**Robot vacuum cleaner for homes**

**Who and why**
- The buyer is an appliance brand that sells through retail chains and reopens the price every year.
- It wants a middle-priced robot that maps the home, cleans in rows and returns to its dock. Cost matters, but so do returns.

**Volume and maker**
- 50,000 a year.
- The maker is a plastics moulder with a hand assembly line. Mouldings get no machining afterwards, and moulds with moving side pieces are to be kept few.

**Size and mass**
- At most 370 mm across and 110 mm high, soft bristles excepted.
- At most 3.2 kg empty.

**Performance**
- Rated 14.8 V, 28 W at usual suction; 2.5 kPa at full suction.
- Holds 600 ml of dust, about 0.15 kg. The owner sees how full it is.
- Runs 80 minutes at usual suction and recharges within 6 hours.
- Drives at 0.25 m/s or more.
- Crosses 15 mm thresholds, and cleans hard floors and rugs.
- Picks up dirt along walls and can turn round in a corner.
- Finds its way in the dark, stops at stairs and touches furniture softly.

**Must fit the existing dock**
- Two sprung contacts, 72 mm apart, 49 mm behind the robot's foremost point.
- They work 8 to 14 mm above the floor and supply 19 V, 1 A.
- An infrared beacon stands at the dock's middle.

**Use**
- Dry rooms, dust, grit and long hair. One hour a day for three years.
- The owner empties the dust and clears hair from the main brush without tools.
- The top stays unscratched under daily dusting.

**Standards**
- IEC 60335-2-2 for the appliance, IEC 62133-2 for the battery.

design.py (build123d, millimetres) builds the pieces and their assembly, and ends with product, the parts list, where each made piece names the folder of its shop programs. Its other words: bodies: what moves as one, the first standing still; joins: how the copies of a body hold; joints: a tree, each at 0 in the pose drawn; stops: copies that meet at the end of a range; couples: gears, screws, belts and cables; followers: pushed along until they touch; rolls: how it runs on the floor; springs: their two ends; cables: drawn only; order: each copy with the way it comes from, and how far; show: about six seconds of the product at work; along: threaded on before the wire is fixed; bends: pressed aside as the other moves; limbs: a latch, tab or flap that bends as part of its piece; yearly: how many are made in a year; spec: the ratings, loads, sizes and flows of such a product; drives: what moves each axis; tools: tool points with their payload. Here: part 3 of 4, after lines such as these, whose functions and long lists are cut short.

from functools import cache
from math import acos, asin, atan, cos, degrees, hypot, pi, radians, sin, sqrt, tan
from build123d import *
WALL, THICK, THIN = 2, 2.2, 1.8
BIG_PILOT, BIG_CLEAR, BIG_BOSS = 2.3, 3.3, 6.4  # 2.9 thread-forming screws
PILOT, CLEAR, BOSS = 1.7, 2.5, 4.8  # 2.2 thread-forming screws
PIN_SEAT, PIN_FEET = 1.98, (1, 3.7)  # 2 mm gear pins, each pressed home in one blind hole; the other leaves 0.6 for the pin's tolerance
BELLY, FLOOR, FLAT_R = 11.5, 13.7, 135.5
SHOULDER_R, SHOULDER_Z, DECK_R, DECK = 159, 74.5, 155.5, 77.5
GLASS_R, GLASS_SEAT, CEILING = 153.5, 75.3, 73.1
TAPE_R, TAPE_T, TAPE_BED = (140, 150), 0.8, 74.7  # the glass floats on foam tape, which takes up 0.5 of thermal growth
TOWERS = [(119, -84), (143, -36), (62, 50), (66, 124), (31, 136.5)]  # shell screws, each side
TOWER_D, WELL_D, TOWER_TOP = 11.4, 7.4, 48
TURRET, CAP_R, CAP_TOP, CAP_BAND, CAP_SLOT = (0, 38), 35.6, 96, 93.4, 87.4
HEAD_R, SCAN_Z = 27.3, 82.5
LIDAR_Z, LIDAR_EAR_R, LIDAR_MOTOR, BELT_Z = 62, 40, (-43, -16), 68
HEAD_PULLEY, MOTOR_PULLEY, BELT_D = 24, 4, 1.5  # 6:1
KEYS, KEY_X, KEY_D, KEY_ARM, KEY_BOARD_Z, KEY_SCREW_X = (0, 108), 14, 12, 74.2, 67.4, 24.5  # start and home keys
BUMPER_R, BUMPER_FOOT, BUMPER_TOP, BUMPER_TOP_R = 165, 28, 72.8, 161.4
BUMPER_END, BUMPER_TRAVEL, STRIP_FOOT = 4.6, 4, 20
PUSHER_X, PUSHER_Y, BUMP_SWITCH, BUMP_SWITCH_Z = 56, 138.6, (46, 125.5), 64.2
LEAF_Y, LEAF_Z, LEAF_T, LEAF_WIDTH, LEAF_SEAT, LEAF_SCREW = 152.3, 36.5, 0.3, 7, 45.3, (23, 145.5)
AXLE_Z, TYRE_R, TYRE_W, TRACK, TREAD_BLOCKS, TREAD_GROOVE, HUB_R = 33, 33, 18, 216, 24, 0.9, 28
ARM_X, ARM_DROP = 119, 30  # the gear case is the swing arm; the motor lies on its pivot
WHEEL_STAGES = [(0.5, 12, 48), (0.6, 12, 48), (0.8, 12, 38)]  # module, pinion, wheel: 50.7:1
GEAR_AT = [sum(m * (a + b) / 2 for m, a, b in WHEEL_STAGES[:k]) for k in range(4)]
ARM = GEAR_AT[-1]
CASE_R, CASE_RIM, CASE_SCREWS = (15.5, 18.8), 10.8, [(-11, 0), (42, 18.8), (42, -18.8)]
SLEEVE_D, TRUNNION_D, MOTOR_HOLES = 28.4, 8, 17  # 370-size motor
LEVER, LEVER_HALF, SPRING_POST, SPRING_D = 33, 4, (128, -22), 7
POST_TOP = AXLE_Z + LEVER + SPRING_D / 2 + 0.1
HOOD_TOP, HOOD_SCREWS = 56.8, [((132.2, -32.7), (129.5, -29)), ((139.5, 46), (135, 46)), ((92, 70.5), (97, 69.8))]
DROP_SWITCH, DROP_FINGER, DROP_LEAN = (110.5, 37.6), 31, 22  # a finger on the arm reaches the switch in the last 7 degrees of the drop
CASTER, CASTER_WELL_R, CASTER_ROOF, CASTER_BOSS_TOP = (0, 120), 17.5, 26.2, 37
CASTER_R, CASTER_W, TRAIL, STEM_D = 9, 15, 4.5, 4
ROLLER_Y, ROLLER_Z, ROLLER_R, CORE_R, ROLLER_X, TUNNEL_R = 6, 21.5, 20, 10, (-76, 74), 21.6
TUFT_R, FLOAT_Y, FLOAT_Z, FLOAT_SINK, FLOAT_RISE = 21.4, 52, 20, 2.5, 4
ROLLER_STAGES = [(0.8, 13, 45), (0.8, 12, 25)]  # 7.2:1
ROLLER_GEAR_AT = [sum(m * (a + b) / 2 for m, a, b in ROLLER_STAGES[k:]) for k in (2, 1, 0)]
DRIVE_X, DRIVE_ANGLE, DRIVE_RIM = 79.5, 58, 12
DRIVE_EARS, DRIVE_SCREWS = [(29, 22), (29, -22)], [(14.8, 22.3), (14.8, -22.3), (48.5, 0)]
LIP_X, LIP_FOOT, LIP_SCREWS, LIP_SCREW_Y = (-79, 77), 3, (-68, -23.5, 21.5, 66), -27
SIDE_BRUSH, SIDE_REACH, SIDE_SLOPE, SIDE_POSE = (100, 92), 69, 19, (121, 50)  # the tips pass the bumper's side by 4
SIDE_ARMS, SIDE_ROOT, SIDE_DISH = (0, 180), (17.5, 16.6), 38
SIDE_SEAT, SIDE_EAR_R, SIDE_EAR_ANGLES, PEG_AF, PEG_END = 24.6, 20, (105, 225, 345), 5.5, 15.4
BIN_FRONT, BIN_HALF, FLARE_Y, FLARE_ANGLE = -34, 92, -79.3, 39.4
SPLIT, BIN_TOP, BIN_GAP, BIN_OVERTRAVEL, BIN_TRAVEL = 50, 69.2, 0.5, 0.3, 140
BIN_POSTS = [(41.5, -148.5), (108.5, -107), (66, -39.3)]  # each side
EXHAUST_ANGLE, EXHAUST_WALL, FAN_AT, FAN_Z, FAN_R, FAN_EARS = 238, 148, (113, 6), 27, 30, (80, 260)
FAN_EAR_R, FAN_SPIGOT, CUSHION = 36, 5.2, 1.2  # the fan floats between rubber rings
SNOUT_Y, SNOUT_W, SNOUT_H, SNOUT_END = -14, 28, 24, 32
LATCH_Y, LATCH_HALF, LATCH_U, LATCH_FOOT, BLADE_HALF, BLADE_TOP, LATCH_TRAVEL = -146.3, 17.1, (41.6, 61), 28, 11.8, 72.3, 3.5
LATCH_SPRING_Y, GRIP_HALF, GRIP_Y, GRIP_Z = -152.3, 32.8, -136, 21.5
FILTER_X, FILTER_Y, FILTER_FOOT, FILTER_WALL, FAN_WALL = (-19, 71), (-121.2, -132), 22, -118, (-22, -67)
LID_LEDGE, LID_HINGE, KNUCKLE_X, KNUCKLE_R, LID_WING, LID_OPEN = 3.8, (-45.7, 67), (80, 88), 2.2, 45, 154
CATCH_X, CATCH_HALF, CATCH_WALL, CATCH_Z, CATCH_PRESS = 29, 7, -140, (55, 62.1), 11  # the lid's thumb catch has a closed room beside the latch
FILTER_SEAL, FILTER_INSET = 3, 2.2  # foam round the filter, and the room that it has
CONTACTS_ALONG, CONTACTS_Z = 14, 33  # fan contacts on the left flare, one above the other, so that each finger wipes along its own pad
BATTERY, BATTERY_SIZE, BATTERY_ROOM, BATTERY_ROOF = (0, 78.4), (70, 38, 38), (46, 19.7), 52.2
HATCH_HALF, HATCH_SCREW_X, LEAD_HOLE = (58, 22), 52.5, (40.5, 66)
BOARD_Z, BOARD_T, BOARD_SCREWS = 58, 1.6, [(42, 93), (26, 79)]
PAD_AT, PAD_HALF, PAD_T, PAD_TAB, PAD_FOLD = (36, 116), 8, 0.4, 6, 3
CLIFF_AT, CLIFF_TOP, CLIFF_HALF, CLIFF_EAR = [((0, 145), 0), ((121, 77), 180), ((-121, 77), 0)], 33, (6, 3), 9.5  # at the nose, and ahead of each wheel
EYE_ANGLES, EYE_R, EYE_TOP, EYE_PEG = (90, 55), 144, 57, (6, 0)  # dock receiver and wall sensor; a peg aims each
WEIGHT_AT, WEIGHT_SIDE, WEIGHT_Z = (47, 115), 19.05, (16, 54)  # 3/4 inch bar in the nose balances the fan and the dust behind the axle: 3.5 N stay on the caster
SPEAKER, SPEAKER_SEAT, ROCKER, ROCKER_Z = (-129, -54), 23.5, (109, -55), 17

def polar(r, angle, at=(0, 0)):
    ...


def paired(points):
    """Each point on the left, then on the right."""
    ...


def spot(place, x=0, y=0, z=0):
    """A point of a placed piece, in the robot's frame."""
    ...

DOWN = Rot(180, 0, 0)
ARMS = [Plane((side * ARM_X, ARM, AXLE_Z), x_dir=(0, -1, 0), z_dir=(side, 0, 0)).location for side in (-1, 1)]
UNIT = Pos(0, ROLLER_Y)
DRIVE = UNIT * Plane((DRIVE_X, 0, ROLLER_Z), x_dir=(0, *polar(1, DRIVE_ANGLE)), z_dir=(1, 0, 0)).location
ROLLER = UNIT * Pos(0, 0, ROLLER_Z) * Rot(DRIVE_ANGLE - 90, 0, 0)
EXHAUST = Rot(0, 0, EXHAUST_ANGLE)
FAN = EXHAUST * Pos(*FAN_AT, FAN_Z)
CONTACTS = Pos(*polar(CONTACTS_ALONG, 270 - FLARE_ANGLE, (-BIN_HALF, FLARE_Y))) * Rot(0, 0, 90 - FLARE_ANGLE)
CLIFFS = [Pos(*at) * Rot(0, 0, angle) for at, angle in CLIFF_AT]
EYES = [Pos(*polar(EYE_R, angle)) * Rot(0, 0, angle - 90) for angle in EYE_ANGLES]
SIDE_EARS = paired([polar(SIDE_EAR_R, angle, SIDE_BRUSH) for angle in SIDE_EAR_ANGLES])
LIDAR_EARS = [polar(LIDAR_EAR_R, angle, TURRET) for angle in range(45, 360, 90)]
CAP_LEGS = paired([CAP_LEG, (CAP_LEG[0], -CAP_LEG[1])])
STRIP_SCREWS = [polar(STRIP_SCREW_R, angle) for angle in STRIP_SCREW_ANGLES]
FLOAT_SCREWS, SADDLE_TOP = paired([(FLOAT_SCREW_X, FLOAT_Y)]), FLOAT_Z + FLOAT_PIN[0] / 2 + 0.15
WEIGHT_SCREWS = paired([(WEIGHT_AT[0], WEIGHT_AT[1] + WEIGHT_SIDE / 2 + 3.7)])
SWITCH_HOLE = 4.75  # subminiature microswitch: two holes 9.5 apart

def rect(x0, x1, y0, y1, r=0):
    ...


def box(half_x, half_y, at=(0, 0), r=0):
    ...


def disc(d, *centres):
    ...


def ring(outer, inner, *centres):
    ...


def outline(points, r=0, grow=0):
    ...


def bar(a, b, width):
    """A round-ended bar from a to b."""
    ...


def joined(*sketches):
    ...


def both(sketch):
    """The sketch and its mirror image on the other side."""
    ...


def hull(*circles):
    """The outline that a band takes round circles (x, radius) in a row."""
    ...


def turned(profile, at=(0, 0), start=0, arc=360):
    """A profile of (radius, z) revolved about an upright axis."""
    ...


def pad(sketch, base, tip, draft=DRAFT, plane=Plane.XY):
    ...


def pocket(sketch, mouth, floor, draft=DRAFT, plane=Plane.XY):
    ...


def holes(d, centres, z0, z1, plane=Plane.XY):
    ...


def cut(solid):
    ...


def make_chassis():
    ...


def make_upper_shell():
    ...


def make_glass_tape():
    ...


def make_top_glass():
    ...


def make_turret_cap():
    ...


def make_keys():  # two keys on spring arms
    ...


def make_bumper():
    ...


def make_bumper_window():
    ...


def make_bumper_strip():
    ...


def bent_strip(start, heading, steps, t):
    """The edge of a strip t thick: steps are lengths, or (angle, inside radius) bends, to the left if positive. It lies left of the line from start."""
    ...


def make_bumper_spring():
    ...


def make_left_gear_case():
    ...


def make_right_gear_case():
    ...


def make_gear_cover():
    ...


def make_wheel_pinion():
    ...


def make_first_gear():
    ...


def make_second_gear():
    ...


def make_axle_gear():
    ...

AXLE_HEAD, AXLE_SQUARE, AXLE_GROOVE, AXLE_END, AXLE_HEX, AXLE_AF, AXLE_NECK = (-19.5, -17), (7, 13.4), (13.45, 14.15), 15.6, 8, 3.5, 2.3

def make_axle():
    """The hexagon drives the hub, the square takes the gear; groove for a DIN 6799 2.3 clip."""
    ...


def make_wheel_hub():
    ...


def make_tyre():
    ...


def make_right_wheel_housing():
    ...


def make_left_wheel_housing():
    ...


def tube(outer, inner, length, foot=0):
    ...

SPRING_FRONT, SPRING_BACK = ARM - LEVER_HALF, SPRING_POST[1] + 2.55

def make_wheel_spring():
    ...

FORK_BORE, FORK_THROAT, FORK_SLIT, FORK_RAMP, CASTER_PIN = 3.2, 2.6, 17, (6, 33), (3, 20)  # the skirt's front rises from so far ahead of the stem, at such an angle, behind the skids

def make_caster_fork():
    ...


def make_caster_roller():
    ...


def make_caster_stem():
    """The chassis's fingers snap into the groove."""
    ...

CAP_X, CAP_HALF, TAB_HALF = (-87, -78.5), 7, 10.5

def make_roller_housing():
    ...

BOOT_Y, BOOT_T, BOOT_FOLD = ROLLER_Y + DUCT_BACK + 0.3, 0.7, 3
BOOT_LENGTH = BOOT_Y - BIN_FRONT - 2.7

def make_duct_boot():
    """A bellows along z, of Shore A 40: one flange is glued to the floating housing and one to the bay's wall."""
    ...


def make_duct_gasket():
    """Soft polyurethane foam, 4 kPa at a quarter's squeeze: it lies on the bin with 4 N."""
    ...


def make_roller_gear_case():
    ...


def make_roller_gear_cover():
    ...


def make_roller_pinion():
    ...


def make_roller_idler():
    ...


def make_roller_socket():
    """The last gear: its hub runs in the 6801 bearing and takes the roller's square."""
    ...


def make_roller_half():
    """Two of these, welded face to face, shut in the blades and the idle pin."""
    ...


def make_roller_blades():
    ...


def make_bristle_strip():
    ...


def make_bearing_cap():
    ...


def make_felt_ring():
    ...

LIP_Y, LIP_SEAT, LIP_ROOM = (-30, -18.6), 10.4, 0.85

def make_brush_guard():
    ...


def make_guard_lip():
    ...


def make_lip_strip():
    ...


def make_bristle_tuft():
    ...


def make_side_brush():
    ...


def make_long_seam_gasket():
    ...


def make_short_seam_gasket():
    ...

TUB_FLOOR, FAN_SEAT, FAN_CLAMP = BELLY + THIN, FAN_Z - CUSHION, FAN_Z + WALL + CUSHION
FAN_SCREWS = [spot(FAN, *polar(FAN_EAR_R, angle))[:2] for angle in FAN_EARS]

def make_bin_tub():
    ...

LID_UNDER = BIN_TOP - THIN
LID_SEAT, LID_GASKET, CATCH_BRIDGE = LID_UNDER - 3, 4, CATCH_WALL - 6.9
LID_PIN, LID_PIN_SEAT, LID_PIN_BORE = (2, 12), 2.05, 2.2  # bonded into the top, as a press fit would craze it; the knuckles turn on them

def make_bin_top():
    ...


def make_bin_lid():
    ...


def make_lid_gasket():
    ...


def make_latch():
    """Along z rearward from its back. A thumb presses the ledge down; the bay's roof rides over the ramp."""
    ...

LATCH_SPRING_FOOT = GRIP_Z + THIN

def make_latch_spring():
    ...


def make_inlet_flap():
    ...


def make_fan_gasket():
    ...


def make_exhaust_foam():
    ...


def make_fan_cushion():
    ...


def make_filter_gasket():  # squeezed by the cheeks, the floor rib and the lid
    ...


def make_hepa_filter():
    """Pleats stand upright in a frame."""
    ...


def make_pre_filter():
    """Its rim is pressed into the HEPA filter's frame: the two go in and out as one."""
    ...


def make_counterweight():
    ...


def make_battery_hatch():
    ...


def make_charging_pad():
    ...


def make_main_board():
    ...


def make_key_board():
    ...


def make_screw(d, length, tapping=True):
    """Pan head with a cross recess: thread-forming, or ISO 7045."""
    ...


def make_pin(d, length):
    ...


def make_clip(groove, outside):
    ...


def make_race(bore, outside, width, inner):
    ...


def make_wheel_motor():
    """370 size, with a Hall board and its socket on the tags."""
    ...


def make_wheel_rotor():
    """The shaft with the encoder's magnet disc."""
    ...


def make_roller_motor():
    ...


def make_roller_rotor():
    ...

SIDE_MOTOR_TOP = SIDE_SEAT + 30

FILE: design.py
def make_side_gearmotor():
    ears = [polar(SIDE_EAR_R, angle) for angle in SIDE_EAR_ANGLES]
    with BuildPart() as unit:
        add(turned([(0, 23), (5, 23), (5, SIDE_SEAT), (16, SIDE_SEAT), (16, SIDE_SEAT + 11), (12.2, SIDE_SEAT + 12), (12.2, SIDE_MOTOR_TOP - 0.8), (11.4, SIDE_MOTOR_TOP), (0, SIDE_MOTOR_TOP)]))
        pad(joined(*(bar(at, (0, 0), 5.6) for at in ears)), SIDE_SEAT, SIDE_SEAT + WALL, 0)
        pad(box(3, 2.2), SIDE_MOTOR_TOP, SIDE_MOTOR_TOP + 4, 0)
        holes(CLEAR, ears, SIDE_SEAT, SIDE_SEAT + WALL)
        holes(6.1, [(0, 0)], 23, SIDE_SEAT + 3)
        holes(16.4, [(0, 0)], SIDE_SEAT + 2, SIDE_SEAT + 5.2)
    return unit.part


def make_side_shaft():
    with BuildPart() as shaft:
        add(turned([(0, 22.6), (3, 22.6), (3, SIDE_SEAT + 2.1), (8, SIDE_SEAT + 2.1), (8, SIDE_SEAT + 5.1), (0, SIDE_SEAT + 5.1)]))
        pad(box(PEG_AF / 2, PEG_AF / 2), 22.6, PEG_END, 0)
        holes(2.5, [(0, 0)], PEG_END, 23)
    return shaft.part


def make_fan_casing():
    """A volute with its inlet on top and the motor and its driver below."""
    ears, snout = [polar(FAN_EAR_R, angle) for angle in FAN_EARS], lambda inset: rect(0, SNOUT_END + inset, SNOUT_Y - SNOUT_W / 2 + inset, SNOUT_Y + SNOUT_W / 2 - inset)
    with BuildPart() as casing:
        pad(disc(2 * FAN_R) + snout(0), 0, SNOUT_H, 0)
        pad(joined(*(bar(at, (0, 0), 10) for at in ears)), 0, WALL, 0)
        pad(disc(34), 0, -10, 0)
        pad(disc(30), SNOUT_H, SNOUT_H + 2.5, 0)
        pocket(disc(2 * FAN_R - 3) + snout(WALL), WALL, SNOUT_H - WALL, 0)
        holes(26, [(0, 0)], SNOUT_H - WALL, SNOUT_H + 3)
        holes(3.1, [(0, 0)], WALL, -8)
        holes(6, ears, 0, WALL)
    return casing.part


def make_fan_impeller():
    blade = outline([(9, 0), (17, -5), (22, -11.5), (22.5, -10.6), (17.5, -4.2), (9.3, 0.8)])
    with BuildPart() as impeller:
        add(turned([(0, -7.9), (1.5, -7.9), (1.5, 2.1), (4, 2.1), (4, 3), (25.5, 3), (25.5, 4.2), (8, 4.2), (3, 11), (0, 11)]))
        pad(joined(*(Rot(0, 0, angle) * blade for angle in range(0, 360, 40))), 4.2, SNOUT_H - 4.5, 0)
        pad(ring(51, 26), SNOUT_H - 4.5, SNOUT_H - 3.3, 0)
    return impeller.part


def make_lidar_base():
    """The plate with its ears and the spigot of the bearing; under it the receiver board's tray and the motor."""
    ears = [(x - TURRET[0], y - TURRET[1]) for x, y in LIDAR_EARS]
    with BuildPart() as base:
        pad(joined(disc(62), bar(LIDAR_MOTOR, (0, 0), 26), *(bar(at, (0, 0), 8) for at in ears)), LIDAR_Z, LIDAR_Z + WALL, 0)
        pad(disc(58), LIDAR_Z, LIDAR_Z - 5, 0)
        pad(disc(24.4, LIDAR_MOTOR), LIDAR_Z, LIDAR_Z - 12.3, 0)
        add(turned([(9, LIDAR_Z + WALL), (14, LIDAR_Z + WALL), (14, LIDAR_Z + 3), (12.5, LIDAR_Z + 3), (12.5, LIDAR_Z + 10), (9, LIDAR_Z + 10)]))
        holes(2.1, [LIDAR_MOTOR], LIDAR_Z + WALL, LIDAR_Z - 10)
        holes(BIG_CLEAR, ears, LIDAR_Z, LIDAR_Z + WALL)
    return base.part


def pulley_groove(r):
    return Pos(0, 0, BELT_Z) * Solid.make_torus(r, BELT_D / 2)


def make_lidar_head():
    """The pulley, and the drum with the laser's and the camera's lenses."""
    foot = LIDAR_Z + 3
    with BuildPart() as head:
        add(turned([(18.5, foot), (HEAD_PULLEY, foot), (HEAD_PULLEY, 73), (HEAD_R, 74), (HEAD_R, 90.5), (HEAD_R - 1.5, 92), (0, 92), (0, foot + 8), (16.5, foot + 8), (16.5, foot + 7), (18.5, foot + 7)]))
        cut(pulley_groove(HEAD_PULLEY))
        holes(6, [(-11, SCAN_Z)], -30, -21, Plane.XZ)
        holes(8.5, [(10, SCAN_Z)], -30, -20, Plane.XZ)
    return head.part


def make_lidar_rotor():
    with BuildPart() as rotor:
        add(turned([(0, LIDAR_Z - 9.9), (1, LIDAR_Z - 9.9), (1, BELT_Z - 2.5), (MOTOR_PULLEY, BELT_Z - 2.5), (MOTOR_PULLEY, BELT_Z + 2), (0, BELT_Z + 2)]))
        cut(pulley_groove(MOTOR_PULLEY))
    return rotor.part


def make_lidar_belt():
    """Along x from the head to the motor."""
    path = hull((0, HEAD_PULLEY), (hypot(*LIDAR_MOTOR), MOTOR_PULLEY)).wire()
    with BuildPart() as belt:
        with BuildSketch(Plane(path @ 0, z_dir=path % 0)):
            Circle(BELT_D / 2)
        sweep(path=path)
    return belt.part


def make_battery():
    """Four 18650 cells, two by two, with the protection board at the +x end, in a sleeve."""
    length, width, height = BATTERY_SIZE
    cells = [(y * (width / 2 - 9.5), height / 2 + z * (height / 2 - 9.5)) for y in (-1, 1) for z in (-1, 1)]
    with BuildPart() as pack:
        pad(joined(disc(19, *cells), box(width / 2 - 0.8, 9.5, (0, height / 2)), box(9.5, height / 2 - 0.8, (0, height / 2))), -length / 2, length / 2, 0, Plane.YZ)
    return pack.part


def make_battery_socket():
    """A panel socket with the pack's plug in it; z = 0 is the pocket's roof."""
    with BuildPart() as socket:
        pad(box(3.4, 4.9, r=0.5), -9, WALL + 1.6, 0)
        pad(both(outline([(3.3, WALL), (3.9, WALL), (3.9, WALL + 0.3), (3.3, WALL + 1.5)])), -2, 2, 0, Plane.XZ)
        pad(box(4.4, 5.9, r=0.5), -1, 0, 0)
        pad(box(2.8, 4.2, r=0.5), -9, -15, 0)
    return socket.part


def switch_body():
    """Subminiature microswitch, 19.8 x 10.2 x 6.4, with two 2.35 holes; it is worked from +y."""
    with BuildPart() as body:
        pad(rect(-9.9, 9.9, -2.5, 7.7, 0.6) - disc(2.35, *paired([(SWITCH_HOLE, 0)])), -3.2, 3.2, 0)
        pad(joined(*(box(0.25, 1.5, (x, -3.9)) for x in (-8, -0.7, 8))), -1.5, 1.5, 0)
    return body.part


LEVER_PIVOT, LEVER_TIP = (-8.5, 8.9), (PUSHER_X - BUMP_SWITCH[0], PUSHER_Y - BUMP_SWITCH[1] - 0.5)


def make_lever_switch():
    with BuildPart() as switch:
        add(switch_body())
        for way in (-1, 1):
            pad(box(1.3, 1.6, (LEVER_PIVOT[0], LEVER_PIVOT[1] - 0.3)), way * 2.1, way * 3.2, 0)
        holes(1.1, [LEVER_PIVOT], -3.2, 3.2)
    return switch.part


def make_switch_lever():
    with BuildPart() as lever:
        pad(joined(disc(1.6, LEVER_PIVOT), bar(LEVER_PIVOT, LEVER_TIP, 0.4), disc(1, LEVER_TIP), bar(LEVER_TIP, polar(2.5, 0, LEVER_TIP), 0.4)), -2, 2, 0)
        pad(disc(1, LEVER_PIVOT), -3.2, 3.2, 0)
    return lever.part


def make_cliff_sensor():
    """An infrared emitter and receiver that look down; z = 0 is the seat of its ear."""
    with BuildPart() as sensor:
        pad(box(*CLIFF_HALF, r=1), 0, -12, 0)
        pad(joined(box(CLIFF_HALF[0] + 1.2, CLIFF_HALF[1], r=1), bar((CLIFF_EAR, 0), (0, 0), 5.2)) - disc(CLEAR, (CLIFF_EAR, 0)), 0, WALL, 0)
        pad(box(3.5, 2.2, (-2, 0)), WALL, 6, 0)
        holes(4, paired([(3, 0)]), -12, -10)
    return sensor.part


def make_infrared_eye():
    """Two lenses that look along +y; z = 0 is the seat of its ear."""
    with BuildPart() as eye:
        pad(rect(-9, 9, -4, 4, 1), 0, -9, 0)
        pad(bar((0, -7), (0, 0), 5.2) - disc(CLEAR, (0, -7)), 0, -WALL, 0)
        pad(disc(5, *paired([(4.5, -4.5)])), -4, -5, 0, Plane.XZ)
        holes(2.1, [EYE_PEG], 0, -2.5)
    return eye.part


def make_speaker():
    return turned([(0, 1.5), (11.5, 0.6), (12.5, 0), (14, 0), (14, 2.2), (9, 4), (7.5, 4), (7.5, 7), (0, 7)])


def make_rocker_switch():
    with BuildPart() as switch:
        pad(box(10.5, 7.5), 0, 2, 0)
        pad(box(9.5, 6.35), 0, -11, 0)
        pad(both(box(0.4, 2.4, (3.5, 0))), -11, -17.1, 0)
        pad(outline([(-8.3, 2), (8.3, 2), (8.3, 5.09), (-8.3, 3.08)]), -5, 5, 0, Plane.XZ)
    return switch.part


CONTACT_LEVELS, PAD_TAIL, FINGER_TAIL = [CONTACTS_Z + 2.5 + 4 * k for k in range(4)], (2, -7), (-5.5, 6.5)


def make_contact_pad():
    """Long enough for the finger's 1.8 of wipe as the bin slides."""
    with BuildPart() as contact:
        pad(rect(-2, 6, -0.6, -0.1), -1.5, 1.5, 0)
        pad(rect(PAD_TAIL[0] - 0.25, PAD_TAIL[0] + 0.25, PAD_TAIL[1], -0.3), -0.8, 0.8, 0)
    return contact.part

def make_contact_finger():
    with BuildPart() as finger:
        pad(bent_strip(FINGER_TAIL, 270, [3.9, (75, 0.8), 7.3, (45, 1), 1.5], 0.2), -1, 1, 0)
    return finger.part


def make_bin_contacts():
    """Holds four flat pads flush with the bin's flare; y = 0 is its outer face."""
    with BuildPart() as plate:
        pad(rect(-6.95, 6.95, -2, -0.1), CONTACTS_Z, SPLIT, 0)
        pad(rect(-9, 9, -3.1, -2), CONTACTS_Z - 1.5, SPLIT, 0)
        pad(rect(-2, 6, -5, -3.1), CONTACTS_Z, SPLIT, 0)
        cut([Pos(0, 0, z) * make_contact_pad() for z in CONTACT_LEVELS])
    return plate.part


def make_bay_contacts():
    """Holds four sprung fingers, each in its own slot; an ear for the screw."""
    with BuildPart() as block:
        pad(rect(-7, 7, 0.7, 5), CONTACTS_Z, SPLIT - 0.2, 0)
        pad(bar((0, 8.5), (0, 4.3), 6.8) - disc(BIG_CLEAR, (0, 8.5)), CONTACTS_Z, CONTACTS_Z + WALL, 0)
        for z in CONTACT_LEVELS:
            pocket(rect(-6, 6, 0, 2.9), z - 1.2, z + 1.2, 0)
        cut([Pos(0, 0, z) * make_contact_finger() for z in CONTACT_LEVELS])
    return block.part


def from_above(points, z, place=Pos()):
    """Places of screws whose heads bear at the height z."""
    return [place * Pos(x, y, z) for x, y in points]


def from_below(points, z, place=Pos()):
    return [place * Pos(x, y, z) * DOWN for x, y in points]


def on_arms(*places):
    return [arm * place for arm in ARMS for place in places]


LIDAR = Pos(*TURRET)
BRUSHES = [Pos(*at) * Rot(0, 0, angle) for at, angle in zip(paired([SIDE_BRUSH]), SIDE_POSE)]
BUMP_SWITCHES = [Pos(*at, BUMP_SWITCH_Z) * turn for at, turn in zip(paired([BUMP_SWITCH]), (Rot(0, 180, 0), Rot()))]
DROP_SWITCHES = [Pos(*at, HOOD_TOP + 3.2) * turn for at, turn in zip(paired([DROP_SWITCH]), (Rot(0, 180, 0), Rot()))]
SWITCH_SCREWS = lambda centre: [(x + way * SWITCH_HOLE, y) for x, y in paired([centre]) for way in (-1, 1)]
ALONG_X, REARWARD = Rot(0, 90, 0), Plane.XZ.location
FILTER_MID = sum(FILTER_X) / 2

if __name__ == "__main__":
    long_screw, short_screw = make_screw(2.9, 9.5), make_screw(2.2, 6.5)
    made = cache(lambda make, *sizes: make(*sizes))
    assembly = Compound(children=[
        Pos() * make_chassis(),  # Chassis-1
        Pos() * make_upper_shell(),  # Upper shell-1
        *[place * long_screw for place in from_below(paired(TOWERS), TOWER_TOP - WALL)],  # Shell screw
        Pos(0, 0, TAPE_BED) * make_glass_tape(),  # Glass tape-1
        Pos(0, 0, TAPE_BED + TAPE_T) * make_top_glass(),  # Top glass-1
        LIDAR * make_turret_cap(),  # Turret cap-1
        *[place * make_screw(2.2, 9.5) for place in from_below(CAP_LEGS, GLASS_SEAT, LIDAR)],  # Cap screw
        LIDAR * make_lidar_base(),  # Lidar base-1
        LIDAR * Pos(0, 0, LIDAR_Z + 3) * make_race(25, 37, 7, True),  # Lidar inner race-1
        LIDAR * Pos(0, 0, LIDAR_Z + 3) * make_race(25, 37, 7, False),  # Lidar outer race-1
        LIDAR * make_lidar_head(),  # Lidar head-1
        LIDAR * Pos(*LIDAR_MOTOR) * make_lidar_rotor(),  # Lidar rotor-1
        LIDAR * Pos(0, 0, BELT_Z) * Rot(0, 0, Vector(1, 0).get_signed_angle(Vector(LIDAR_MOTOR), Vector(0, 0, 1))) * make_lidar_belt(),  # Lidar belt-1
        *[place * long_screw for place in from_below(LIDAR_EARS, LIDAR_Z)],  # Lidar screw
        Pos(*KEYS) * make_keys(),  # Keys-1
        Pos(*KEYS, KEY_BOARD_Z) * make_key_board(),  # Key board-1
        *[place * short_screw for place in from_below(paired([(KEY_SCREW_X, KEYS[1])]), KEY_BOARD_Z)],  # Key board screw
        *[place * Pos(0, 0, EYE_TOP) * made(make_infrared_eye) for place in EYES],  # Infrared eye
        *[place * Pos(0, -7, EYE_TOP - WALL) * DOWN * short_screw for place in EYES],  # Eye screw
        *[place * made(make_lever_switch) for place in BUMP_SWITCHES],  # Bumper switch
        *[place * made(make_switch_lever) for place in BUMP_SWITCHES],  # Switch lever
        *[place * make_screw(2.2, 13) for place in from_below(SWITCH_SCREWS(BUMP_SWITCH), BUMP_SWITCH_Z - 3.2)],  # Bumper switch screw
        Pos() * make_bumper(),  # Bumper-1
        Pos() * make_bumper_window(),  # Bumper window-1
        Pos() * make_bumper_strip(),  # Bumper strip-1
        *[place * short_screw for place in from_below(STRIP_SCREWS, BUMPER_FOOT - WALL)],  # Strip screw
        Pos() * make_bumper_spring(),  # Bumper spring-1
        *[place * long_screw for place in from_above(paired([LEAF_SCREW]), LEAF_SEAT + LEAF_T)],  # Spring screw
        ARMS[0] * make_left_gear_case(),  # Left gear case-1
        ARMS[1] * make_right_gear_case(),  # Right gear case-1
        *[arm * make_gear_cover() for arm in ARMS],  # Gear cover
        *[place * short_screw for arm in ARMS for place in from_above(CASE_SCREWS, CASE_RIM + THIN, arm)],  # Cover screw
        *[arm * made(make_wheel_motor) for arm in ARMS],  # Wheel motor
        *[arm * made(make_wheel_rotor) for arm in ARMS],  # Wheel rotor
        *[place * make_screw(3, 5, False) for place in on_arms(*(Pos(0, way * MOTOR_HOLES / 2, WALL) for way in (-1, 1)))],  # Wheel motor screw
        *[arm * made(make_wheel_pinion) for arm in ARMS],  # Wheel pinion
        *[place * make_pin(2, 12) for place in on_arms(Pos(GEAR_AT[1], 0, PIN_FEET[0]))],  # First pin
        *[place * made(make_first_gear) for place in on_arms(Pos(GEAR_AT[1], 0))],  # First gear
        *[place * make_pin(2, 14) for place in on_arms(Pos(GEAR_AT[2], 0, PIN_FEET[1]))],  # Second pin
        *[place * made(make_second_gear) for place in on_arms(Pos(GEAR_AT[2], 0))],  # Second gear
        *[place * made(make_axle_gear) for place in on_arms(Pos(ARM, 0))],  # Axle gear
        *[place * made(make_axle) for place in on_arms(Pos(ARM, 0))],  # Axle
        *[place * made(make_clip, 2.3, 6) for place in on_arms(Pos(ARM, 0, AXLE_GROOVE[0]))],  # Axle clip
        *[place * made(make_race, 5, 11, 5, True) for place in on_arms(Pos(ARM, 0, -13), Pos(ARM, 0, -3))],  # Axle inner race
        *[place * made(make_race, 5, 11, 5, False) for place in on_arms(Pos(ARM, 0, -13), Pos(ARM, 0, -3))],  # Axle outer race
        *[place * make_wheel_hub() for place in on_arms(Pos(ARM, 0))],  # Wheel hub
        *[place * made(make_tyre) for place in on_arms(Pos(ARM, 0))],  # Tyre
        Pos() * make_left_wheel_housing(),  # Left wheel housing-1
        Pos() * make_right_wheel_housing(),  # Right wheel housing-1
        *[place * long_screw for place in from_above(paired([at for at, _ in HOOD_SCREWS]), AXLE_Z + WALL)],  # Housing screw
        *[Pos(x, SPRING_FRONT, AXLE_Z + LEVER) * REARWARD * made(make_wheel_spring) for x, _ in paired([SPRING_POST])],  # Wheel spring
        *[place * made(tube, 7, 3.2, 0.5) for place in from_above(paired([SPRING_POST]), POST_TOP)],  # Post washer
        *[place * long_screw for place in from_above(paired([SPRING_POST]), POST_TOP + 0.5)],  # Post screw
        *[place * made(make_lever_switch) for place in DROP_SWITCHES],  # Drop switch
        *[place * made(make_switch_lever) for place in DROP_SWITCHES],  # Drop lever
        *[place * make_screw(2.2, 13) for place in from_above(SWITCH_SCREWS(DROP_SWITCH), HOOD_TOP + 6.4)],  # Drop switch screw
        Pos(*CASTER) * make_caster_fork(),  # Caster fork-1
        Pos(*CASTER) * make_caster_stem(),  # Caster stem-1
        Pos(CASTER[0] - CASTER_PIN[1] / 2, CASTER[1] - TRAIL, CASTER_R) * ALONG_X * make_pin(*CASTER_PIN),  # Caster pin-1
        Pos(CASTER[0], CASTER[1] - TRAIL, CASTER_R) * ALONG_X * make_caster_roller(),  # Caster roller-1
        UNIT * make_roller_housing(),  # Roller housing-1
        *[place * made(tube, 9, 3.2, 0.8) for place in from_above(FLOAT_SCREWS, SADDLE_TOP)],  # Roller unit washer
        *[place * long_screw for place in from_above(FLOAT_SCREWS, SADDLE_TOP + 0.8)],  # Roller unit screw
        Pos(0, BOOT_Y) * REARWARD * make_duct_boot(),  # Duct boot-1
        Pos(0, BOOT_Y - BOOT_LENGTH) * REARWARD * make_duct_gasket(),  # Duct gasket-1
        DRIVE * make_roller_gear_case(),  # Roller gear case-1
        DRIVE * make_roller_gear_cover(),  # Roller gear cover-1
        *[place * short_screw for place in from_above(DRIVE_SCREWS, DRIVE_RIM + 1.5, DRIVE) + from_above(DRIVE_EARS, WALL, DRIVE)],  # Drive screw
        DRIVE * Pos(ROLLER_GEAR_AT[2], 0) * make_roller_motor(),  # Roller motor-1
        DRIVE * Pos(ROLLER_GEAR_AT[2], 0) * make_roller_rotor(),  # Roller rotor-1
        *[place * make_screw(2.5, 5, False) for place in from_above([(ROLLER_GEAR_AT[2], way * 8) for way in (-1, 1)], WALL, DRIVE)],  # Roller motor screw
        DRIVE * Pos(ROLLER_GEAR_AT[2], 0) * make_roller_pinion(),  # Roller pinion-1
        DRIVE * Pos(ROLLER_GEAR_AT[1], 0, 0.9) * make_pin(2, 12),  # Idler pin-1
        DRIVE * Pos(ROLLER_GEAR_AT[1], 0) * make_roller_idler(),  # Roller idler-1
        DRIVE * make_roller_socket(),  # Roller socket-1
        DRIVE * Pos(0, 0, -WALL) * make_race(12, 21, 5, True),  # Socket inner race-1
        DRIVE * Pos(0, 0, -WALL) * make_race(12, 21, 5, False),  # Socket outer race-1
        *[ROLLER * turn * make_roller_half() for turn in (Rot(), DOWN)],  # Roller half
        ROLLER * make_roller_blades(),  # Roller blades-1
        *[ROLLER * turn * make_bristle_strip() for turn in (Rot(), DOWN)],  # Bristle strip
        Pos(CAP_X[0] + 2.5, ROLLER_Y, ROLLER_Z) * ALONG_X * make_pin(4, 16),  # Roller pin-1
        Pos(CAP_X[0] + 2.5, ROLLER_Y, ROLLER_Z) * ALONG_X * make_race(4, 9, 4, True),  # Cap inner race-1
        Pos(CAP_X[0] + 2.5, ROLLER_Y, ROLLER_Z) * ALONG_X * make_race(4, 9, 4, False),  # Cap outer race-1
        Pos(CAP_X[0] + 6.5, ROLLER_Y, ROLLER_Z) * ALONG_X * make_felt_ring(),  # Felt ring-1
        Pos(CAP_X[0], ROLLER_Y, ROLLER_Z) * ALONG_X * make_bearing_cap(),  # Bearing cap-1
        UNIT * make_brush_guard(),  # Brush guard-1
        UNIT * make_guard_lip(),  # Guard lip-1
        UNIT * Pos(0, 0, LIP_SEAT - LIP_ROOM - 0.5) * make_lip_strip(),  # Lip strip-1
        *[place * short_screw for place in from_below([(x, LIP_SCREW_Y) for x in LIP_SCREWS], LIP_SEAT - LIP_ROOM - 0.5, UNIT)],  # Lip screw
        *[Pos(*at) * Rot(0, 0, angle) * made(make_side_gearmotor) for at, angle in zip(paired([SIDE_BRUSH]), (90, 0))],  # Side gearmotor
        *[place * short_screw for place in from_above(SIDE_EARS, SIDE_SEAT + WALL)],  # Gearmotor screw
        *[place * made(make_side_shaft) for place in BRUSHES],  # Side shaft
        *[place * made(make_side_brush) for place in BRUSHES],  # Side brush
        *[place * Rot(0, 0, angle) * made(make_bristle_tuft) for place in BRUSHES for angle in SIDE_ARMS],  # Bristle tuft
        *[place * made(tube, 8, 2.7, 0.8) for place in from_below(paired([SIDE_BRUSH]), PEG_END)],  # Brush washer
        *[place * make_screw(2.5, 6, False) for place in from_below(paired([SIDE_BRUSH]), PEG_END - 0.8)],  # Brush screw
        Pos() * make_bin_tub(),  # Bin tub-1
        Pos() * make_bin_top(),  # Bin top-1
        *[place * make_screw(2.2, 9.5) for place in from_below(paired(BIN_POSTS), SPLIT - 3)],  # Bin screw
        Pos(0, 0, SPLIT) * make_long_seam_gasket(),  # Long seam gasket-1
        Pos(0, 0, SPLIT) * make_short_seam_gasket(),  # Short seam gasket-1
        Pos() * make_bin_lid(),  # Bin lid-1
        *[Pos(side * (KNUCKLE_X[0] - 0.8), *LID_HINGE) * Rot(0, side * 90, 0) * make_pin(*LID_PIN) for side in (-1, 1)],  # Lid pin
        Pos(0, 0, LID_SEAT) * make_lid_gasket(),  # Lid gasket-1
        Pos(0, LATCH_Y) * REARWARD * make_latch(),  # Latch-1
        Pos(0, LATCH_SPRING_Y, LATCH_SPRING_FOOT) * make_latch_spring(),  # Latch spring-1
        Pos(0, BIN_FRONT - THIN - 0.1) * REARWARD * make_inlet_flap(),  # Inlet flap-1
        Pos(FILTER_MID, FILTER_Y[0], FILTER_FOOT + FILTER_INSET) * make_hepa_filter(),  # HEPA filter-1
        Pos(FILTER_MID, FILTER_Y[0], (FILTER_FOOT + LID_UNDER) / 2) * REARWARD * make_filter_gasket(),  # Filter gasket-1
        Pos(FILTER_MID, FILTER_Y[0], FILTER_FOOT) * make_pre_filter(),  # Pre-filter-1
        FAN * make_fan_casing(),  # Fan casing-1
        FAN * make_fan_impeller(),  # Fan impeller-1
        *[place * made(make_fan_cushion) for z in (FAN_SEAT, FAN_Z + WALL) for place in from_above(FAN_SCREWS, z)],  # Fan cushion
        *[place * made(tube, 9, 3.2, 0.8) for place in from_above(FAN_SCREWS, FAN_CLAMP)],  # Fan washer
        *[place * make_screw(2.9, 13) for place in from_above(FAN_SCREWS, FAN_CLAMP + 0.8)],  # Fan screw
        FAN * Pos(SNOUT_END, SNOUT_Y, SNOUT_H / 2) * Plane.YZ.location * make_fan_gasket(),  # Fan gasket-1
        EXHAUST * Pos(EXHAUST_WALL + 0.8, FAN_AT[1] + SNOUT_Y + 1.3, 46.5) * Plane.YZ.location * make_exhaust_foam(),  # Exhaust foam-1
        CONTACTS * make_bin_contacts(),  # Bin contacts-1
        *[CONTACTS * Pos(0, 0, z) * made(make_contact_pad) for z in CONTACT_LEVELS],  # Contact pad
        CONTACTS * make_bay_contacts(),  # Bay contacts-1
        *[CONTACTS * Pos(0, 0, z) * made(make_contact_finger) for z in CONTACT_LEVELS],  # Contact finger
        CONTACTS * Pos(0, 8.5, CONTACTS_Z + WALL) * long_screw,  # Contact screw-1
        Pos(*BATTERY, FLOOR + 0.1) * make_battery(),  # Battery-1
        Pos(*LEAD_HOLE, BATTERY_ROOF) * make_battery_socket(),  # Battery socket-1
        Pos(*BATTERY) * make_battery_hatch(),  # Battery hatch-1
        *[place * long_screw for place in from_below(paired([(HATCH_SCREW_X, BATTERY[1])]), 14.4)],  # Hatch screw
        *[place * made(make_charging_pad) for place in from_above(paired([PAD_AT]), BELLY)],  # Charging pad
        *[place * made(make_counterweight) for place in from_above(paired([WEIGHT_AT]), WEIGHT_Z[0])],  # Counterweight
        *[place * made(tube, 11, 3.7, 0.8) for place in from_above(WEIGHT_SCREWS, WEIGHT_Z[1])],  # Weight washer
        *[place * long_screw for place in from_above(WEIGHT_SCREWS, WEIGHT_Z[1] + 0.8)],  # Weight screw
        Pos(0, 0, BOARD_Z) * make_main_board(),  # Main board-1
        *[place * short_screw for place in from_above(paired(BOARD_SCREWS), BOARD_Z + BOARD_T)],  # Board screw
        *[place * Pos(0, 0, CLIFF_TOP) * made(make_cliff_sensor) for place in CLIFFS],  # Cliff sensor
        *[place * Pos(CLIFF_EAR, 0, CLIFF_TOP + WALL) * short_screw for place in CLIFFS],  # Cliff screw
        Pos(*SPEAKER, SPEAKER_SEAT) * make_speaker(),  # Speaker-1
        Pos(*ROCKER, ROCKER_Z) * Rot(0, 0, 90) * DOWN * make_rocker_switch(),  # Power switch-1
    ])


def copies(name, *numbers):
    return [f"{name}-{k}" for k in numbers]


def first(name, count):
    return copies(name, *range(1, count + 1))


def one(*names, k=1):
    return [f"{name}-{k}" for name in names]


def shop(material, finish, **more):
    return {"material": material, "finish": finish, **more}


def put(names, way=None, travel=30, **more):
    return {"put": names, **({"from": way, "travel": travel} if way else {}), **more}


def hinge(name, on, at, axis, **more):
    return {"name": name, "type": "hinge", "on": on, "moves": name, "at": list(at), "axis": list(axis), **more}


def tapped(d, pitch, *holes_):
    return [{"male": False, "d": d, "pitch": pitch, "from": list(a), "to": list(b)} for a, b in holes_]


GREY, BLACK, SMOKED, NATURAL = "#4b4b4c plastic", "#19191a plastic", "#28282a clear plastic", "white plastic"
COATED = "#4b4b4c paint"  # grey plastic with a clear hard coat on the faces that show
POM, UP, UNDER, FRONT, REAR, RIGHT, LEFT = "acetal (POM)", [0, 0, 1], [0, 0, -1], [0, 1, 0], [0, -1, 0], [1, 0, 0], [-1, 0, 0]
SIDES = [("left", 1, -1), ("right", 2, 1)]

made_pieces = {
    "Chassis": shop("ABS", "#3a3a3b plastic"), "Upper shell": shop("ABS", COATED), "Turret cap": shop("ABS", COATED), "Keys": shop("ABS", COATED),
    "Bumper": shop("ABS", "#353536 plastic"), "Bumper window": shop("PC", "#0c0c0e plastic"), "Bumper strip": shop("ABS", GREY),
    "Bumper spring": shop("stainless spring steel 301", "stainless steel", flexible=True),
    "Left gear case": shop("PA6-GF30", BLACK), "Right gear case": shop("PA6-GF30", BLACK), "Gear cover": shop("PA6-GF30", BLACK),
    "Wheel pinion": shop("PA6", NATURAL), "First gear": shop(POM, NATURAL), "Second gear": shop("PA6", NATURAL), "Axle gear": shop(POM, NATURAL),
    "Axle": shop("cold-heading steel C10C", "zinc steel"), "Wheel hub": shop("ABS", BLACK), "Tyre": shop("TPE", "black rubber"),
    "Left wheel housing": shop("ABS", BLACK), "Right wheel housing": shop("ABS", BLACK), "Wheel spring": shop("stainless steel 304", "stainless steel"),
    "Caster fork": shop(POM, BLACK), "Caster roller": shop("PA6", BLACK), "Caster stem": shop("cold-heading steel C10C", "zinc steel"),
    "Counterweight": shop("mild steel S235", "zinc steel"), "Glass tape": shop("foam", "grey foam"), "Filter gasket": shop("foam", "black foam"),
    "Roller housing": shop("ABS", BLACK), "Duct boot": shop("TPE", "black rubber"), "Duct gasket": shop("foam", "black foam"),
    "Roller gear case": shop("PA6-GF30", GREY), "Roller gear cover": shop("PA6-GF30", GREY),
    "Roller pinion": shop("PA6", NATURAL), "Roller idler": shop(POM, NATURAL), "Roller socket": shop("PA6", NATURAL),
    "Roller half": shop("ABS", GREY), "Roller blades": shop("rubber NR", "#2a2a2a rubber"), "Bearing cap": shop(POM, BLACK), "Felt ring": shop("felt", "grey felt"),
    "Brush guard": shop("ABS", BLACK), "Guard lip": shop("silicone", "#2c2c2c rubber"), "Lip strip": shop("stainless steel 430", "stainless steel"),
    "Side brush": shop(POM, BLACK), "Long seam gasket": shop("foam", "black foam"), "Short seam gasket": shop("foam", "black foam"),
    "Bin tub": shop("PC", SMOKED), "Bin top": shop("PC", SMOKED), "Bin lid": shop("PC", SMOKED), "Lid gasket": shop("foam", "black foam"),
    "Latch": shop("ABS", "#565657 plastic"), "Latch spring": shop("stainless steel 304", "stainless steel"), "Inlet flap": shop("rubber EPDM", "black rubber"),
    "Fan cushion": shop("rubber EPDM", "black rubber"), "Fan gasket": shop("foam", "black foam"), "Exhaust foam": shop("foam", "black foam"),
    "Battery hatch": shop("ABS", "#3a3a3b plastic"), "Charging pad": shop("steel DC01", "nickel", set=True), "Main board": shop("FR4", "green"), "Key board": shop("FR4", "green")}

LIDAR_UNIT = "360 degree laser distance sensor 5 V 1.5 W: DC motor, belt-driven head, encoder and inductive supply"
WHEEL_DRIVE = "brushed DC motor 370, 12 V, 5000 rpm, 4 mNm, stall 20 mNm 1.2 A, D-cut shaft, with Hall encoder"
ROLLER_DRIVE = "brushed DC motor 385, 14.4 V, 8700 rpm, 9 mNm 0.7 A, stall 50 mNm, D-cut shaft"
SIDE_DRIVE = "geared DC motor 14.4 V 1.5 W, 50:1, 150 rpm"
FAN_UNIT = "brushless vacuum motor with centrifugal fan 14.4 V 20 W, 2.5 kPa, 18000 rpm, with driver and speed output"
LEVER_SWITCH = "subminiature microswitch with sprung hinge lever, 30 V 0.1 A"
PAD_BLOCK, FINGER_BLOCK = "contact plate, 4 pads at 4 mm, 3 A", "spring contact connector, 4 ways at 4 mm, 2 mm stroke, 3 A"
bought_pieces = {
    **{name: {"bought": "TAPPING 2.9x9.5"} for name in ("Shell screw", "Lidar screw", "Spring screw", "Housing screw", "Post screw", "Roller unit screw", "Contact screw", "Hatch screw", "Weight screw")},
    **{name: {"bought": "TAPPING 2.2x6.5"} for name in ("Key board screw", "Eye screw", "Strip screw", "Cover screw", "Drive screw", "Lip screw", "Gearmotor screw", "Board screw", "Cliff screw")},
    **{name: {"bought": size} for size, names in {
        "TAPPING 2.2x9.5": ("Cap screw", "Bin screw"), "TAPPING 2.2x13": ("Bumper switch screw", "Drop switch screw"), "TAPPING 2.9x13": ("Fan screw",),
        "ISO7045 M3x5": ("Wheel motor screw",), "ISO7045 M2.5x5": ("Roller motor screw",), "ISO7045 M2.5x6": ("Brush screw",), "ISO7089 M3": ("Post washer",),
        "ISO2338 2x12": ("First pin", "Idler pin", "Lid pin"), "ISO2338 2x14": ("Second pin",), "ISO2338 3x20": ("Caster pin",), "ISO2338 4x16": ("Roller pin",),
        "DIN6799 2.3": ("Axle clip",), "BEARING 685": ("Axle inner race", "Axle outer race"), "BEARING 684": ("Cap inner race", "Cap outer race"),
        "BEARING 6801": ("Socket inner race", "Socket outer race"), "SWITCH rocker": ("Power switch",)}.items() for name in names},
    **{name: {"bought": LIDAR_UNIT, "finish": finish, "grams": grams} for name, finish, grams in (
        ("Lidar base", BLACK, 80), ("Lidar head", BLACK, 60), ("Lidar rotor", "steel", 1), ("Lidar belt", "orange rubber", 1), ("Lidar inner race", "steel", 8), ("Lidar outer race", "steel", 14))},
    "Top glass": {"bought": "toughened glass 307 x 2, edges ground", "material": "glass", "finish": "#232325 paint", "grams": 342},
    "Wheel motor": {"bought": WHEEL_DRIVE, "finish": "zinc steel", "grams": 54, "threads": tapped(3, 0.5, *(((0, way * MOTOR_HOLES / 2, 0), (0, way * MOTOR_HOLES / 2, -3.5)) for way in (-1, 1)))},
    "Wheel rotor": {"bought": WHEEL_DRIVE, "finish": "steel", "grams": 3},
    "Roller motor": {"bought": ROLLER_DRIVE, "finish": "zinc steel", "grams": 72, "threads": tapped(2.5, 0.45, *(((0, way * 8, 0), (0, way * 8, -3.5)) for way in (-1, 1)))},
    "Roller rotor": {"bought": ROLLER_DRIVE, "finish": "steel", "grams": 1.7},
    "Side gearmotor": {"bought": SIDE_DRIVE, "finish": "light grey plastic", "grams": 50},
    "Side shaft": {"bought": SIDE_DRIVE, "finish": "steel", "grams": 5, "threads": tapped(2.5, 0.45, ((0, 0, PEG_END), (0, 0, 23)))},
    "Fan casing": {"bought": FAN_UNIT, "finish": BLACK, "grams": 95}, "Fan impeller": {"bought": FAN_UNIT, "finish": "light grey plastic", "grams": 30},
    "Bristle strip": {"bought": "nylon strip brush, 33 tufts", "material": "PA6", "finish": BLACK, "grams": 3},
    "Bristle tuft": {"bought": "bundle of nylon bristles 0.2 x 55", "material": "PA6", "finish": "#303030 plastic", "grams": 0.4},
    "HEPA filter": {"bought": "pleated HEPA filter H12, 86 x 41 x 11", "finish": "white paper", "grams": 12},
    "Pre-filter": {"bought": "nylon mesh filter screen in a frame, 90 x 45", "finish": "grey plastic", "grams": 3},
    "Battery": {"bought": "Li-ion battery pack 4S1P 18650, 14.8 V 3500 mAh, 8 A, with protection board, fuse and thermistor", "finish": "blue plastic", "grams": 205},
    **{name: {"bought": LEVER_SWITCH, "finish": BLACK, "grams": 1.6} for name in ("Bumper switch", "Drop switch")},
    **{name: {"bought": LEVER_SWITCH, "finish": "stainless steel", "grams": 0.2} for name in ("Switch lever", "Drop lever")},
    **{name: {"bought": "washer DIN 9021 3.2", "finish": "zinc steel"} for name in ("Fan washer", "Roller unit washer")},
    "Brush washer": {"bought": "washer DIN 9021 2.7", "finish": "zinc steel"}, "Weight washer": {"bought": "washer DIN 9021 3.7", "finish": "zinc steel"},
    "Battery socket": {"bought": "keyed panel connector, 3 ways at 3 mm, 8.5 A, snap-in, with its plug", "finish": BLACK, "grams": 1.5},
    "Cliff sensor": {"bought": "infrared cliff sensor 3.3 V 20 mA", "finish": BLACK, "grams": 3}, "Infrared eye": {"bought": "infrared wall and dock sensor 3.3 V 20 mA", "finish": BLACK, "grams": 2},
    "Speaker": {"bought": "speaker 28 mm, 8 ohm 1 W", "finish": "zinc steel", "grams": 7},
    "Bin contacts": {"bought": PAD_BLOCK, "finish": BLACK, "grams": 1}, "Contact pad": {"bought": PAD_BLOCK, "material": "brass C260", "finish": "brass"},
    "Bay contacts": {"bought": FINGER_BLOCK, "finish": BLACK, "grams": 0.8}, "Contact finger": {"bought": FINGER_BLOCK, "material": "phosphor bronze", "finish": "brass", "flexible": True}}

bodies = {
    "frame": ["Chassis-1"],
    "bumper": one("Bumper", "Bumper window", "Bumper strip") + first("Strip screw", 6),
    "caster": one("Caster fork", "Caster stem"), "caster roller": one("Caster roller", "Caster pin"),
    "roller unit": one("Roller housing", "Roller gear case", "Roller gear cover", "Roller motor", "Idler pin", "Socket outer race", "Cap outer race", "Felt ring", "Bearing cap", "Brush guard", "Guard lip", "Lip strip")
    + first("Drive screw", 5) + first("Roller motor screw", 2) + first("Lip screw", 4),
    "roller": first("Roller half", 2) + first("Bristle strip", 2) + one("Roller blades", "Roller pin", "Cap inner race", "Roller socket", "Socket inner race"),
    "roller idler": ["Roller idler-1"], "roller rotor": one("Roller rotor", "Roller pinion"),
    "lidar": one("Lidar head", "Lidar outer race"), "lidar rotor": ["Lidar rotor-1"],
    "bin": one("Bin tub", "Bin top", "Lid gasket", "Latch spring", "Inlet flap", "HEPA filter", "Filter gasket", "Pre-filter", "Fan casing", "Fan gasket", "Exhaust foam", "Bin contacts")
    + one("Long seam gasket", "Short seam gasket") + first("Lid pin", 2) + first("Contact pad", 4) + first("Bin screw", 6) + first("Fan washer", 2) + first("Fan cushion", 4) + first("Fan screw", 2),
    "latch": ["Latch-1"], "lid": ["Bin lid-1"], "fan": ["Fan impeller-1"]}
joints = [
    {"name": "bumper", "type": "slide", "on": "frame", "moves": "bumper", "at": [0, BUMPER_R, SPLIT], "axis": REAR, "range": [0, BUMPER_TRAVEL]},
    hinge("caster", "frame", (*CASTER, CASTER_ROOF + 5), UP), hinge("caster roller", "caster", (CASTER[0], CASTER[1] - TRAIL, CASTER_R), LEFT),
    hinge("roller unit", "frame", (0, FLOAT_Y, FLOAT_Z), RIGHT, range=[-FLOAT_RISE, FLOAT_SINK], holds_by="load", lifted=True),  # the floor carries it
    # The roller sweeps rearward onto the lip, and its V leads the dirt to the middle
    hinge("roller", "roller unit", spot(DRIVE), LEFT), hinge("roller idler", "roller unit", spot(DRIVE, ROLLER_GEAR_AT[1], 0, 8), LEFT),
    hinge("roller rotor", "roller unit", spot(DRIVE, ROLLER_GEAR_AT[2]), LEFT),
    hinge("lidar", "frame", (*TURRET, BELT_Z), UP), hinge("lidar rotor", "frame", spot(LIDAR, *LIDAR_MOTOR, LIDAR_Z), UP),
    {"name": "bin", "type": "slide", "on": "frame", "moves": "bin", "at": [0, BIN_FRONT, FLOOR], "axis": REAR, "range": [-BIN_OVERTRAVEL, BIN_TRAVEL], "comes_out": True, "after": {"latch": LATCH_TRAVEL}},
    {"name": "latch", "type": "slide", "on": "bin", "moves": "latch", "at": [0, LATCH_Y, SPLIT], "axis": UNDER, "range": [0, LATCH_TRAVEL]},
    hinge("lid", "bin", (0, *LID_HINGE), LEFT, range=[0, LID_OPEN], holds_by=one("Bin lid", "Bin top"), after={"latch": LATCH_TRAVEL, "bin": BIN_TRAVEL, "catch": CATCH_PRESS}),
    hinge("fan", "bin", spot(FAN), UP)]

joins = [
    ["Glass tape-1", "Upper shell-1", "glue"], ["Top glass-1", "Glass tape-1", "glue"],  # acrylic foam tape, sticky on both sides
    ["Bumper window-1", "Bumper-1", "glue"], ["Speaker-1", "Chassis-1", "glue"], ["Power switch-1", "Chassis-1", "snap"], ["Battery socket-1", "Chassis-1", "snap"],
    ["Caster stem-1", "Caster fork-1", "press"], ["Caster stem-1", "Chassis-1", "snap"], ["Caster pin-1", "Caster roller-1", "press"], ["Caster pin-1", "Caster fork-1", "snap"],
    ["Duct boot-1", "Chassis-1", "glue"], ["Duct boot-1", "Roller housing-1", "glue"], ["Duct gasket-1", "Duct boot-1", "glue"],  # the boot's flanges take a polyolefin primer first, then cyanoacrylate
    ["Roller pinion-1", "Roller rotor-1", "press"], ["Idler pin-1", "Roller gear case-1", "press"], ["Socket inner race-1", "Roller socket-1", "press"],
    ["Socket outer race-1", "Roller gear case-1", "press"],  # shut in between its shoulder and the gears behind it
    ["Roller half-1", "Roller half-2", "weld"],  # ultrasonic; the ridge that melts is not drawn
    ["Cap inner race-1", "Roller pin-1", "press"], ["Cap outer race-1", "Bearing cap-1", "press"], ["Felt ring-1", "Bearing cap-1", "press"], ["Brush guard-1", "Roller housing-1", "snap"],
    ["Long seam gasket-1", "Bin tub-1", "glue"], ["Short seam gasket-1", "Bin tub-1", "glue"], *([pin, "Bin top-1", "glue"] for pin in first("Lid pin", 2)), ["Pre-filter-1", "HEPA filter-1", "press"],
    ["Bin lid-1", "Bin top-1", "snap"], ["Lid gasket-1", "Bin top-1", "glue"], ["Inlet flap-1", "Bin top-1", "glue"], ["Filter gasket-1", "HEPA filter-1", "glue"],
    ["Fan gasket-1", "Fan casing-1", "glue"], ["Exhaust foam-1", "Bin tub-1", "glue"], ["Bin contacts-1", "Bin tub-1", "glue"],
    *([finger, "Bay contacts-1", "press"] for finger in first("Contact finger", 4))]
stops = [
    {"joint": "bumper", "at": at, "between": ["Bumper strip-1", "Chassis-1"]} for at in (0, BUMPER_TRAVEL)] + [
    {"joint": "latch", "at": 0, "between": ["Latch-1", "Bin top-1"]}, {"joint": "latch", "at": LATCH_TRAVEL, "between": ["Latch-1", "Bin tub-1"]},
    {"joint": "bin", "at": -BIN_OVERTRAVEL, "between": ["Bin tub-1", "Chassis-1"]}, *({"joint": "lid", "at": at, "between": ["Bin lid-1", "Bin top-1"]} for at in (0, LID_OPEN)),
    {"joint": "roller unit", "at": FLOAT_SINK, "between": ["Roller housing-1", "Chassis-1"]}, {"joint": "roller unit", "at": -FLOAT_RISE, "between": ["Roller housing-1", "Upper shell-1"]}]
ratio = lambda stage: -stage[2] / stage[1]
couples = [
    {"follows": "roller idler", "drive": "roller", "ratio": ratio(ROLLER_STAGES[1]), "between": one("Roller idler", "Roller socket")},
    {"follows": "roller rotor", "drive": "roller idler", "ratio": ratio(ROLLER_STAGES[0]), "between": one("Roller pinion", "Roller idler")},
    {"follows": "lidar rotor", "drive": "lidar", "between": one("Lidar head", "Lidar rotor"), "belt": "Lidar belt-1"}]
drives = [
    {"joint": "roller", "by": one("Roller motor", "Roller rotor"), "rated": 0.055, "peak": 0.3, "speed": 7200},
    {"joint": "lidar", "by": one("Lidar base", "Lidar rotor"), "rated": 0.004, "peak": 0.012, "speed": 1800},
    {"joint": "fan", "by": one("Fan casing", "Fan impeller"), "rated": 0.007, "peak": 0.015, "speed": 108000}]
springs = [{"copy": "Latch spring-1", "from": ["bin", [0, LATCH_SPRING_Y, LATCH_SPRING_FOOT]], "to": ["latch", [0, LATCH_SPRING_Y, LATCH_U[0]]]}]
bends = [one("Bumper spring", "Bumper"), one("Duct boot", "Roller housing"), one("Duct gasket", "Bin tub"), one("Duct gasket", "Bin top"), one("Lid gasket", "Bin lid"), *(one("Contact finger", "Contact pad", k=k) for k in (1, 2, 3, 4))]
limbs = [{"name": "catch", "of": "Bin lid-1", "box": [[CATCH_X - CATCH_HALF - 1, CATCH_WALL - 10, CATCH_Z[0] + 1.4], [CATCH_X + CATCH_HALF + 1, CATCH_WALL - 3.6, BIN_TOP + 1]],
          "at": [CATCH_X, CATCH_WALL - 5, CATCH_Z[0] + 0.7], "axis": LEFT, "range": [0, CATCH_PRESS]}]
followers, arm_groups, brush_groups = [], [], []

for (side, k, sign), arm in zip(SIDES, ARMS):
    case, hood, out, inboard = f"{side.title()} gear case-1", f"{side.title()} wheel housing-1", [sign, 0, 0], [-sign, 0, 0]
    pair, three, mine = (2 * k - 1, 2 * k), range(3 * k - 2, 3 * k + 1), lambda *names: one(*names, k=k)
    bodies |= {
        f"{side} arm": [case] + mine("Gear cover", "Wheel motor", "First pin", "Second pin") + copies("Cover screw", *three) + copies("Wheel motor screw", *pair) + copies("Axle outer race", *pair),
        f"{side} wheel": mine("Wheel hub", "Tyre", "Axle", "Axle gear", "Axle clip") + copies("Axle inner race", *pair),
        f"{side} second gear": mine("Second gear"), f"{side} first gear": mine("First gear"), f"{side} rotor": mine("Wheel rotor", "Wheel pinion"),
        f"{side} brush": mine("Side shaft", "Side brush", "Brush washer", "Brush screw") + copies("Bristle tuft", *pair), f"{side} feeler": mine("Switch lever"), f"{side} drop lever": mine("Drop lever")}
    train = [(f"{side} rotor", "Wheel pinion"), (f"{side} first gear", "First gear"), (f"{side} second gear", "Second gear"), (f"{side} wheel", "Axle gear")]
    joints += [
        hinge(f"{side} arm", "frame", spot(arm), RIGHT, range=[0, ARM_DROP], lifted=True),
        *(hinge(name, f"{side} arm", spot(arm, x, 0, z), LEFT) for (name, _), x, z in zip(train, GEAR_AT, (0, 7, 12, -5))),
        hinge(f"{side} brush", "frame", (sign * SIDE_BRUSH[0], SIDE_BRUSH[1], SIDE_SEAT), [0, 0, sign]),
        hinge(f"{side} feeler", "frame", spot(BUMP_SWITCHES[k - 1], *LEVER_PIVOT), [0, 0, sign], range=[-13, 0]),
        hinge(f"{side} drop lever", "frame", spot(DROP_SWITCHES[k - 1], *LEVER_PIVOT), [0, 0, sign], range=[-13, 0])]
    couples += [{"follows": a, "drive": b, "ratio": ratio(stage), "between": mine(small, large)} for (a, small), (b, large), stage in zip(train, train[1:], WHEEL_STAGES)][::-1]
    stops += [{"joint": f"{side} arm", "at": at, "between": [case, hood]} for at in (0, ARM_DROP)]
    followers += [{"joint": f"{side} feeler", "between": [f"Switch lever-{k}", "Bumper-1"], "toward": 1}, {"joint": f"{side} drop lever", "between": [f"Drop lever-{k}", case], "toward": 1}]
    springs.append({"copy": f"Wheel spring-{k}", "from": [f"{side} arm", [sign * SPRING_POST[0], SPRING_FRONT, AXLE_Z + LEVER]], "to": ["frame", [sign * SPRING_POST[0], SPRING_BACK, AXLE_Z + LEVER]]})
    drives += [{"joint": f"{side} wheel", "by": mine("Wheel motor", "Wheel rotor"), "rated": 0.15, "peak": 0.6, "speed": 520},  # the peak is the driver's current limit
               {"joint": f"{side} brush", "by": mine("Side gearmotor", "Side shaft"), "rated": 0.04, "peak": 0.15, "speed": 900}]
    x0, x1 = sorted((sign * 3.2, sign * (KEY_X + KEY_D)))
    limbs.append({"name": f"{side} key", "of": "Keys-1", "box": [[x0, -KEY_D, KEY_BOARD_Z], [x1, KEY_D, DECK + 1]], "at": [sign * 3.2, 0, KEY_ARM + 0.5], "axis": [0, sign, 0], "range": [0, 2.4]})
    joins += [[*mine("Wheel pinion", "Wheel rotor"), "press"], [f"First pin-{k}", case, "press"], [f"Second pin-{k}", case, "press"], [*mine("Tyre", "Wheel hub"), "overmould"],
              *([race, case, "press"] for race in copies("Axle outer race", *pair)), *([race, f"Axle-{k}", "press"] for race in copies("Axle inner race", *pair)),
              *([bundle, f"Side brush-{k}", "overmould"] for bundle in copies("Bristle tuft", *pair)),
              [f"Bristle strip-{k}", f"Roller half-{k}", "glue"], [f"Charging pad-{k}", "Chassis-1", "stake"]]
    arm_groups += [
        {"group": f"{side} wheel", "steps": [put(mine("Wheel hub")), put(mine("Tyre"), out)]},
        {"group": f"{side} arm", "steps": [
            put([case]), put(mine("First pin", "Second pin"), out, 15), put(one("Axle inner race", "Axle outer race", k=pair[0]), inboard, 10),
            # An anvil backs the first bearing's inner ring through the empty second seat; a stepped sleeve then presses the second bearing by both rings
            put([f"@{side} wheel"], inboard, 30), put(mine("Axle"), inboard, 40), put(one("Axle inner race", "Axle outer race", k=pair[1]), out, 20),
            put(mine("Wheel motor", "Wheel rotor"), inboard, 35), put(copies("Wheel motor screw", *pair), out, 15), put(mine("Wheel pinion"), out, 12),
            put(mine("First gear"), out, 20), put(mine("Second gear"), out, 15), put(mine("Axle gear"), out, 20),
            put(mine("Axle clip"), path=[[0, 5, 0], [sign * 8, 0, 0]]), put(mine("Gear cover"), out, 12), put(copies("Cover screw", *three), out, 12)]}]
    brush_groups.append({"group": f"{side} brush", "steps": [put(copies("Bristle tuft", *pair)), put(mine("Side brush"), UP)]})

ACROSS = [round(v, 4) for v in (0, *polar(1, DRIVE_ANGLE))]
OUTLET = [round(v, 4) for v in (*polar(1, EXHAUST_ANGLE), 0)]
bin_steps = [
    {"group": "fan", "steps": [put(one("Fan casing", "Fan impeller")), put(["Fan gasket-1"], OUTLET, 10)]},
    {"group": "bin top", "steps": [put(["Bin top-1"]), put(["Inlet flap-1"], UNDER, 15), put(["Lid gasket-1"], UP, 10)]},
    {"group": "filter", "steps": [put(["HEPA filter-1"]), put(["Filter gasket-1"], FRONT, 10), put(["Pre-filter-1"], FRONT, 10)]},
    {"group": "bin", "steps": [
        put(["Bin tub-1"]), put(first("Fan cushion", 2), UP), put(["@fan"], UP, 40), put(copies("Fan cushion", 3, 4), UP), put(first("Fan washer", 2), UP), put(first("Fan screw", 2), UP, 45),
        put(["Bin contacts-1", *first("Contact pad", 4)], UP, 20), put(one("Exhaust foam", "Latch spring"), UP, 40), put(["Latch-1"], UP, 45), put(one("Long seam gasket", "Short seam gasket"), UP),
        put(["@bin top"], UP, 45), put(first("Bin screw", 6), UNDER, 50), put(["@filter"], UP, 55), put(["Bin lid-1"], UP, 20), put(["Lid pin-1"], LEFT, 40), put(["Lid pin-2"], RIGHT, 40)]}]
